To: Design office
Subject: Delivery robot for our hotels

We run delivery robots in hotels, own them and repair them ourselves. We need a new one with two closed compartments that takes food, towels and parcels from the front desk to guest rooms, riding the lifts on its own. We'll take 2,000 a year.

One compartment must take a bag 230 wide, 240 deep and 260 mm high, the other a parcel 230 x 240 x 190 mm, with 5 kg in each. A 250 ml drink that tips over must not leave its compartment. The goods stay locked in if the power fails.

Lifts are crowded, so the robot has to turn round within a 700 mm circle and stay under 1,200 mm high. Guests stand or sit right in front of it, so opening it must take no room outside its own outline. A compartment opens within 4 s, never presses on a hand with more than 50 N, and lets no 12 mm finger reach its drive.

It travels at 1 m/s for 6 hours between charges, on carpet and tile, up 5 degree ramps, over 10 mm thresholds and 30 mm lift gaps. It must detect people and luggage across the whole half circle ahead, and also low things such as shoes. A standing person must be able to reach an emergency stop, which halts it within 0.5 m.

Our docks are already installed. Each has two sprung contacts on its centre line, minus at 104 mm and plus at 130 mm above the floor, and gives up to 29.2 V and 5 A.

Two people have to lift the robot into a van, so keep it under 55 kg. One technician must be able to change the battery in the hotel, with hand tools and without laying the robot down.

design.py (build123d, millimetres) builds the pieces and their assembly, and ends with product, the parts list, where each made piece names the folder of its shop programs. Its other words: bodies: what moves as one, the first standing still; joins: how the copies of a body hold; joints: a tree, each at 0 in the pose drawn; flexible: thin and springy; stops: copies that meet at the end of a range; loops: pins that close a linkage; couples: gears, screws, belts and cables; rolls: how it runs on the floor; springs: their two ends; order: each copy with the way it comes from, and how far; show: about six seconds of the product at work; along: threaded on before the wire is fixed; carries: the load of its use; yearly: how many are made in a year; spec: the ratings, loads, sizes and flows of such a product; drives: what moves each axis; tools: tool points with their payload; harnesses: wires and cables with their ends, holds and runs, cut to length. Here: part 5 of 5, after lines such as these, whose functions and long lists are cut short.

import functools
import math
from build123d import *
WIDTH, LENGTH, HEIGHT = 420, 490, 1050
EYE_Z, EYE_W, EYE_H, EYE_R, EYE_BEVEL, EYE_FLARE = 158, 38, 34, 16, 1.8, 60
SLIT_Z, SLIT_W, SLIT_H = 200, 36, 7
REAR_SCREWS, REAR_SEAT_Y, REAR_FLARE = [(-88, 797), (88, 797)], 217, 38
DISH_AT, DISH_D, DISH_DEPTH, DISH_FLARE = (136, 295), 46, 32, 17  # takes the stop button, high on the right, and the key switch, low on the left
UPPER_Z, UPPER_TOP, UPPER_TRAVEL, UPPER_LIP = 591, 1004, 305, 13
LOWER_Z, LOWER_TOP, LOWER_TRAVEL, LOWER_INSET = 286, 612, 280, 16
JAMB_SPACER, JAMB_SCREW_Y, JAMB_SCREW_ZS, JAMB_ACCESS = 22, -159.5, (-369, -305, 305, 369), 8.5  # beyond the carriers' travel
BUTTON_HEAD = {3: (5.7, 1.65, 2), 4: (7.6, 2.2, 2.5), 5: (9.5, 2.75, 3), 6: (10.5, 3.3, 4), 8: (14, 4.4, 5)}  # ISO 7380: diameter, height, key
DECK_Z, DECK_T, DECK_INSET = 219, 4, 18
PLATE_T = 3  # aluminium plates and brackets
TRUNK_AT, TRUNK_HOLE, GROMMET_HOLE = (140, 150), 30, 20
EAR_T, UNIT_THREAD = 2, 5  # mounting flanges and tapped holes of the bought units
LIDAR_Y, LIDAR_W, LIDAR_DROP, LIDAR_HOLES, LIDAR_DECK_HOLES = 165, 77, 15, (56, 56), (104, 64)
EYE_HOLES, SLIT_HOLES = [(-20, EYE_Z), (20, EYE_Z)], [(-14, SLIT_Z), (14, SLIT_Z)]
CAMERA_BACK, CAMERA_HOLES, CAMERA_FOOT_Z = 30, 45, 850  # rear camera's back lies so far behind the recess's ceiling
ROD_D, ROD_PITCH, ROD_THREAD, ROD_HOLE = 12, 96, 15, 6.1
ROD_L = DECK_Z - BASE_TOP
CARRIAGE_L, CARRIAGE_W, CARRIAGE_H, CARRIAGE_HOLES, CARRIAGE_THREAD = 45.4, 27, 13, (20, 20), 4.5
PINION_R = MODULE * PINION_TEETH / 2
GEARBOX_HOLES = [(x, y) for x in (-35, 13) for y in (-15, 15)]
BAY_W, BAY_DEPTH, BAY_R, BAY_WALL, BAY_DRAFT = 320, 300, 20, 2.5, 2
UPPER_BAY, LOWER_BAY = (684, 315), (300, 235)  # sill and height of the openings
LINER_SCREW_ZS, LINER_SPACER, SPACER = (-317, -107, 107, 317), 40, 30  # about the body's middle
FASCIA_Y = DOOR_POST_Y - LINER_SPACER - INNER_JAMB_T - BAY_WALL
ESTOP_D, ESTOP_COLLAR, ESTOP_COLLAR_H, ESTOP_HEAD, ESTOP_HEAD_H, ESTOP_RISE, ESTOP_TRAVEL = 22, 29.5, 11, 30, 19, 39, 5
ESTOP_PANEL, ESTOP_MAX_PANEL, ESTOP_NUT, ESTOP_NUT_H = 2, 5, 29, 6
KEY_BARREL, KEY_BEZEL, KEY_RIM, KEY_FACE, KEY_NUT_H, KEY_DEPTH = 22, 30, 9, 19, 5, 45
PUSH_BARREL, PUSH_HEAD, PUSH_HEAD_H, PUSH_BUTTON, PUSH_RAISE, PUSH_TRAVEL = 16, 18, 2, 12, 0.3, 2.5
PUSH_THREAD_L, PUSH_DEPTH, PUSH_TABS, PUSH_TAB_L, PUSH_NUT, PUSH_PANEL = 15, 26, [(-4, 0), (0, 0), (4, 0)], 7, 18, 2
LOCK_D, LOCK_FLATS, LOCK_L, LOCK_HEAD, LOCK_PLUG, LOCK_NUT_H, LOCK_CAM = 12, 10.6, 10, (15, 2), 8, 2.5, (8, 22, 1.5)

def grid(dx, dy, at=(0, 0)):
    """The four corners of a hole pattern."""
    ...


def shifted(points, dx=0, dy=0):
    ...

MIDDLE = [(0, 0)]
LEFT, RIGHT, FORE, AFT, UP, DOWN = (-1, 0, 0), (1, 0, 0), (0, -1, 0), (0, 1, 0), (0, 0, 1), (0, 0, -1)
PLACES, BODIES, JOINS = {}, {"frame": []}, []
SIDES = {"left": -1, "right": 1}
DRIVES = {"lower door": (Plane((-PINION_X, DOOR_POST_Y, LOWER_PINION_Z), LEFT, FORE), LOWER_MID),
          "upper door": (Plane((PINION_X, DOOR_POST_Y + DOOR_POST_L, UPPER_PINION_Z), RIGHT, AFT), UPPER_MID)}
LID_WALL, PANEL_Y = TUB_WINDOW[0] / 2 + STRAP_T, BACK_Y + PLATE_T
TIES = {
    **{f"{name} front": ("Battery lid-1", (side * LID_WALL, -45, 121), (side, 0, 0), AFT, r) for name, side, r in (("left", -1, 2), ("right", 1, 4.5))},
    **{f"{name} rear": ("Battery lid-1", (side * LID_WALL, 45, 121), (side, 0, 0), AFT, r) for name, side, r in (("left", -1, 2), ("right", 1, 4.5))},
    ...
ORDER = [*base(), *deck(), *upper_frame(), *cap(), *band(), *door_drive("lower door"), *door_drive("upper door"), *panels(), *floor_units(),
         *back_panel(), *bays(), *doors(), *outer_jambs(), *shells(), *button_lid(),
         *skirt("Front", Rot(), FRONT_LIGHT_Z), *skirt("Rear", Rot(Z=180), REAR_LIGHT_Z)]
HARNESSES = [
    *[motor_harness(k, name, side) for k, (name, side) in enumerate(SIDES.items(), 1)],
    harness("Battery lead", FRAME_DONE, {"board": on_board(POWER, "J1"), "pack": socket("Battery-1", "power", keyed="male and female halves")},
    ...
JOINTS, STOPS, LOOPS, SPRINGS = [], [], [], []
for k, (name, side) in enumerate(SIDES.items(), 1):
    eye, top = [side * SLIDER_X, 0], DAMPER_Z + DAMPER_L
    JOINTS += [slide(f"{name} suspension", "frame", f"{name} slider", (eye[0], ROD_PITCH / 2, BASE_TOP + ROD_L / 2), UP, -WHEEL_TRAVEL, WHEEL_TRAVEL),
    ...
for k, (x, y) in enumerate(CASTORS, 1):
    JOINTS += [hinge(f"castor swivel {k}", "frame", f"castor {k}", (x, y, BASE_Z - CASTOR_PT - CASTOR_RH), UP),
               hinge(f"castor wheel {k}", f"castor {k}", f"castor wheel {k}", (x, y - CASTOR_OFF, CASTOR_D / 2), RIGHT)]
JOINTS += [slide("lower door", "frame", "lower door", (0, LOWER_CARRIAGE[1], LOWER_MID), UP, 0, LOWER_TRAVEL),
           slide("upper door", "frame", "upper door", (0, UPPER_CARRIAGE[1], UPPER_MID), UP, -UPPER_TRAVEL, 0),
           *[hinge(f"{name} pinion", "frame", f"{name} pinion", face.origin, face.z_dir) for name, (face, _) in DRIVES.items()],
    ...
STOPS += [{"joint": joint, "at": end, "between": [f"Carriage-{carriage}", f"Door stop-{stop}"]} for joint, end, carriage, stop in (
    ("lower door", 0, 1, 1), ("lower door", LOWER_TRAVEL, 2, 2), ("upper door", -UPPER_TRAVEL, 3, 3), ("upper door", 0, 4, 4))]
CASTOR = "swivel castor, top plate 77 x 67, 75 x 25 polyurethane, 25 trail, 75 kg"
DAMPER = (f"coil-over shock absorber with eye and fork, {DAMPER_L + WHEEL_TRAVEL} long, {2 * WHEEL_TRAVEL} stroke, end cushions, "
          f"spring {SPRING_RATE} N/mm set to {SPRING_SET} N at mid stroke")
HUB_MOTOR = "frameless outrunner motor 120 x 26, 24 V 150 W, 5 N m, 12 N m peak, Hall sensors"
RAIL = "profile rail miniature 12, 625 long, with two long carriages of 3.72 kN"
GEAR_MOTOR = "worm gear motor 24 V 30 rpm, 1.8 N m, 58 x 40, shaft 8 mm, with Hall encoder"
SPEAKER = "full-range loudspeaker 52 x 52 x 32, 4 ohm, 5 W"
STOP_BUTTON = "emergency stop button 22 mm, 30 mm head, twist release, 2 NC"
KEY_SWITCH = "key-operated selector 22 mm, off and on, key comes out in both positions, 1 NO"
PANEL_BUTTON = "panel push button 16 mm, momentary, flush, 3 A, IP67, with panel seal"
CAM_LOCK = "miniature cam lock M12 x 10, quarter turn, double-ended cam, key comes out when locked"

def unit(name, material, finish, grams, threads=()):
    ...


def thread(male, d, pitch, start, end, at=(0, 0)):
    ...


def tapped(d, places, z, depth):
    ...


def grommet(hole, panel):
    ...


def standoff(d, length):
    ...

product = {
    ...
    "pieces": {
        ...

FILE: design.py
        "Shell standoff": standoff(4, SPACER),
        "Liner standoff": standoff(4, LINER_SPACER),
        "Jamb standoff": standoff(4, JAMB_SPACER),
        "Rear standoff": standoff(4, REAR_SEAT_Y - PANEL_Y),
        "Lidar standoff": unit("hexagon standoff M4 x 15, female-female, 7 across flats, brass", "brass", "brass", 4.2,
                               tapped(4, MIDDLE, 0, LIDAR_DROP / 2) + tapped(4, MIDDLE, LIDAR_DROP, -LIDAR_DROP / 2)),
        "Speaker spacer": unit("aluminium round spacer M3 x 10, plain, outside 6", "aluminium", "aluminium", 0.55),
        "Terminal sleeve": unit("brass round spacer M3 x 4, plain, outside 6", "brass", "brass", 0.7),
        "Slot nut": unit("T-slot nut M4 with spring ball, for 20 mm profile, slot 6", "mild steel", "zinc steel", 3.9, tapped(4, MIDDLE, 1, -4.2)),
        "Guide rod": unit(f"linear shaft {ROD_D} h6 x {ROD_L}, hardened and ground, both ends tapped M6", "hardened shaft steel", "ground steel", 96,
                          tapped(6, MIDDLE, 0, ROD_THREAD) + tapped(6, MIDDLE, ROD_L, -ROD_THREAD)),
        "Ball bush": unit("linear ball bush 12 x 21 x 30, standard, 410 N", "bearing steel", "ground steel", 32),
        "Panel grommet": grommet(GROMMET_HOLE, PLATE_T),
        "Plate grommet": grommet(TRUNK_HOLE, DECK_T),
        "Tie mount": unit("self-adhesive cable tie mount 13 x 13", "PA6", "white plastic", 0.3),
        "Castor plate": unit(CASTOR, "zinc steel", "zinc steel", 153),
        "Castor fork": unit(CASTOR, "zinc steel", "zinc steel", 194),
        "Castor wheel": unit(CASTOR, "polyurethane on nylon", "grey plastic", 87),
        "Damper body": unit(DAMPER, "aluminium", "black anodised aluminium", 70),
        "Damper rod": unit(DAMPER, "steel", "chrome", 70),
        "Damper spring": unit(DAMPER, "spring steel", "red paint", 30),
        "Stator": unit(HUB_MOTOR, "electrical steel", "steel", 700),
        "Winding": unit(HUB_MOTOR, "copper", "copper", 300),
        "Magnet ring": unit(HUB_MOTOR, "steel with NdFeB magnets", "nickel", 470),
        "Encoder ring": unit("magnetic encoder ring 44 x 56, 64 poles", "hard ferrite", "black plastic", 9),
        "Encoder head": unit("magnetic encoder read head, 4096 counts, 5 V", "FR4", "green plastic", 1),
        "Tyre": unit("solid tyre 165 x 45 for a 135 mm rim", "rubber", "black rubber", 350),
        "Rail": unit(RAIL, "bearing steel", "ground steel", 406),
        "Carriage": unit(RAIL, "bearing steel", "ground steel", 54, tapped(3, grid(*CARRIAGE_HOLES), CARRIAGE_H, -CARRIAGE_THREAD)),
        "Gear motor": unit(GEAR_MOTOR, "zinc alloy", "zinc alloy", 380, tapped(4, GEARBOX_HOLES, 0, -6)),
        "Gear motor shaft": unit(GEAR_MOTOR, "steel", "steel", 35),
        "End switch": unit("inductive proximity sensor 12 x 20, 4 mm range on all metals, NPN, 24 V, with lead", "PBT", "yellow plastic", 6),
        "Battery": unit("LiFePO4 battery pack 25.6 V 20 Ah with 30 A protection board (BMS): coulomb counter and thermistor on CAN, switch input",
                        "lithium iron phosphate cells in a sleeve", "blue plastic", 4300),
        "Motor driver": unit("two-channel servo driver for hub motors, 24 V, 15 A each, CANopen, with a stop input that brakes and holds", "aluminium",
                             "black anodised aluminium", 430),
        "Computer": unit("fanless navigation computer with IMU and CAN, 12 V 18 W", "aluminium", "dark grey paint", 650),
        "Screen computer": unit("Android computer with Wi-Fi, 4G, lift radio and audio amplifier, 12 V 7 W", "aluminium", "aluminium", 220),
        "Lidar": unit("2D lidar 77 x 77 x 39, 30 m, USB, 5 V 2 W", "PC", "black plastic", 190, tapped(3, grid(*LIDAR_HOLES), 0, UNIT_THREAD)),
        "Front camera": unit("time-of-flight depth camera 48 x 38, USB, 5 V 2 W", "aluminium", "black anodised aluminium", 40,
                             tapped(3, shifted(EYE_HOLES, dy=-EYE_Z), 0, UNIT_THREAD)),
        "Range sensor": unit("infrared range sensor 48 x 14, 5 V", "ABS", "black plastic", 8, tapped(3, shifted(SLIT_HOLES, dy=-SLIT_Z), 0, UNIT_THREAD)),
        "Rear camera": unit("stereo depth camera 90 x 25 x 25, USB, 5 V 2 W", "aluminium", "dark grey paint", 72,
                            tapped(3, [(-CAMERA_HOLES / 2, 0), (CAMERA_HOLES / 2, 0)], 0, UNIT_THREAD)),
        "Sonar": unit("ultrasonic range sensor with pulse output, 3.3 V", "ABS", "black plastic", 18),
        "Speaker frame": unit(SPEAKER, "zinc steel", "zinc steel", 67),
        "Speaker magnet": unit(SPEAKER, "hard ferrite", "black ferrite", 37),
        "Speaker cone": {**unit(SPEAKER, "paper", "black paper", 1.4), "flexible": True},
        "Speaker terminals": unit(SPEAKER, "tinned brass on fibre board", "tin", 0.4),
        "Display": unit("10.5 inch capacitive touch display module for optical bonding, USB-C, 5 W", "glass and steel", "#a9c4e0 plastic", 380),
        "Cover glass": unit("toughened cover glass 278 x 168 x 2", "glass", "clear", 233),
        "Aerial": unit("self-adhesive flexible aerial 60 x 16 with U.FL lead", "PET", "black plastic", 1),
        "Stop button": unit(STOP_BUTTON, "pa6", "yellow plastic", 14, [thread(True, ESTOP_D, 1.5, -13, -0.5)]),
        "Stop button head": unit(STOP_BUTTON, "pa6", "red plastic", 9),
        "Stop button nut": unit(STOP_BUTTON, "pa6", "grey plastic", 4, [thread(False, ESTOP_D, 1.5, -ESTOP_PANEL - ESTOP_NUT_H, -ESTOP_PANEL)]),
        "Stop button contacts": unit(STOP_BUTTON, "pa6", "grey plastic", 28),
        "Key switch": unit(KEY_SWITCH, "pa6", "black plastic", 12, [thread(True, KEY_BARREL, 1.5, -2, -12)]),
        "Key switch lock": unit(KEY_SWITCH, "nickel brass", "nickel", 16),
        "Key switch nut": unit(KEY_SWITCH, "pa6", "grey plastic", 2.5, [thread(False, KEY_BARREL, 1.5, 0, -KEY_NUT_H)]),
        "Key switch contacts": unit(KEY_SWITCH, "pa6", "grey plastic", 20),
        "Push button": unit(PANEL_BUTTON, "stainless steel 304", "stainless steel", 13.7, [thread(True, PUSH_BARREL, 1, 0, -PUSH_THREAD_L)]),
        "Push button cap": unit(PANEL_BUTTON, "stainless steel 304", "stainless steel", 2.3),
        "Push button nut": unit(PANEL_BUTTON, "nickel brass", "nickel", 2.4, [thread(False, PUSH_BARREL, 1, -PUSH_PANEL, -PUSH_PANEL - 3)]),
        "Push button seal": unit(PANEL_BUTTON, "rubber", "black rubber", 0.03),
        "Cam lock": unit(CAM_LOCK, "zinc alloy", "chrome", 5.5, [thread(True, LOCK_D, 1, 0, -LOCK_L)]),
        "Cam lock plug": unit(CAM_LOCK, "zinc alloy", "chrome", 4),
        "Cam lock cam": unit(CAM_LOCK, "mild steel", "zinc steel", 2.3),
        "Cam lock nut": unit(CAM_LOCK, "mild steel", "zinc steel", 1.6, [thread(False, LOCK_D, 1, 0, -LOCK_NUT_H)]),
    },
    "bodies": BODIES,
    "joins": JOINS,
    "joints": JOINTS,
    "stops": STOPS,
    "loops": LOOPS,
    "springs": SPRINGS,
    "couples": [{"follows": f"{name} pinion", "drive": name, "ratio": -math.degrees(1 / PINION_R), "between": [f"Pinion-{k}", bar]}
                for k, (name, bar) in enumerate((("lower door", "Lower rack-1"), ("upper door", "Upper rack-1")), 1)],
    # A door's drive is given at its rack, in N and mm/s; the H-bridge's limit of 0.49 A keeps the 54 N motor to 36 N, and downward to half of that
    "drives": [*[{"joint": f"{name} wheel", "by": [f"Stator-{k}", f"Magnet ring-{k}"], "rated": 5, "peak": 12, "speed": 695}
                 for k, name in enumerate(SIDES, 1)],
               *[{"joint": name, "by": [f"Gear motor-{k}", f"Gear motor shaft-{k}"], "rated": 36, "peak": 36, "speed": 100}
                 for k, name in enumerate(DRIVES, 1)]],
    "tools": [{"on": f"Spill tray-{k}", "at": [0, FASCIA_Y + BAY_DEPTH / 2, bay[0] + 10], "payload_kg": 5} for k, bay in enumerate((LOWER_BAY, UPPER_BAY), 1)],
    "carries": [{"on": [f"Spill tray-{k}"], "newtons": 50} for k in (1, 2)],
    "rolls": {"along": AFT, "wheels": [["left wheel", "Tyre-1"], ["right wheel", "Tyre-2"],
                                       *[[f"castor wheel {k}", f"Castor wheel-{k}"] for k in range(1, 5)]]},
    "harnesses": HARNESSES,
    "order": ORDER,
    "show": [{"move": {"roll": 500}, "seconds": 1.5}, {"light": True, "seconds": 0.3},
             {"move": {"upper door": -UPPER_TRAVEL}, "seconds": 1.2}, {"move": {"upper door": 0}, "seconds": 1},
             {"move": {"lower door": LOWER_TRAVEL}, "seconds": 1.2}, {"move": {"lower door": 0}, "seconds": 1}, {"move": {"roll": 0}, "seconds": 1.2}],
    "spec": {"size": [round(WIDTH + ESTOP_RISE - DISH_DEPTH + BUTTON_HEAD[4][1]), LENGTH, HEIGHT], "grams": 45000, "volts": 25.6, "watts": 60, "run_hours": 6},
}
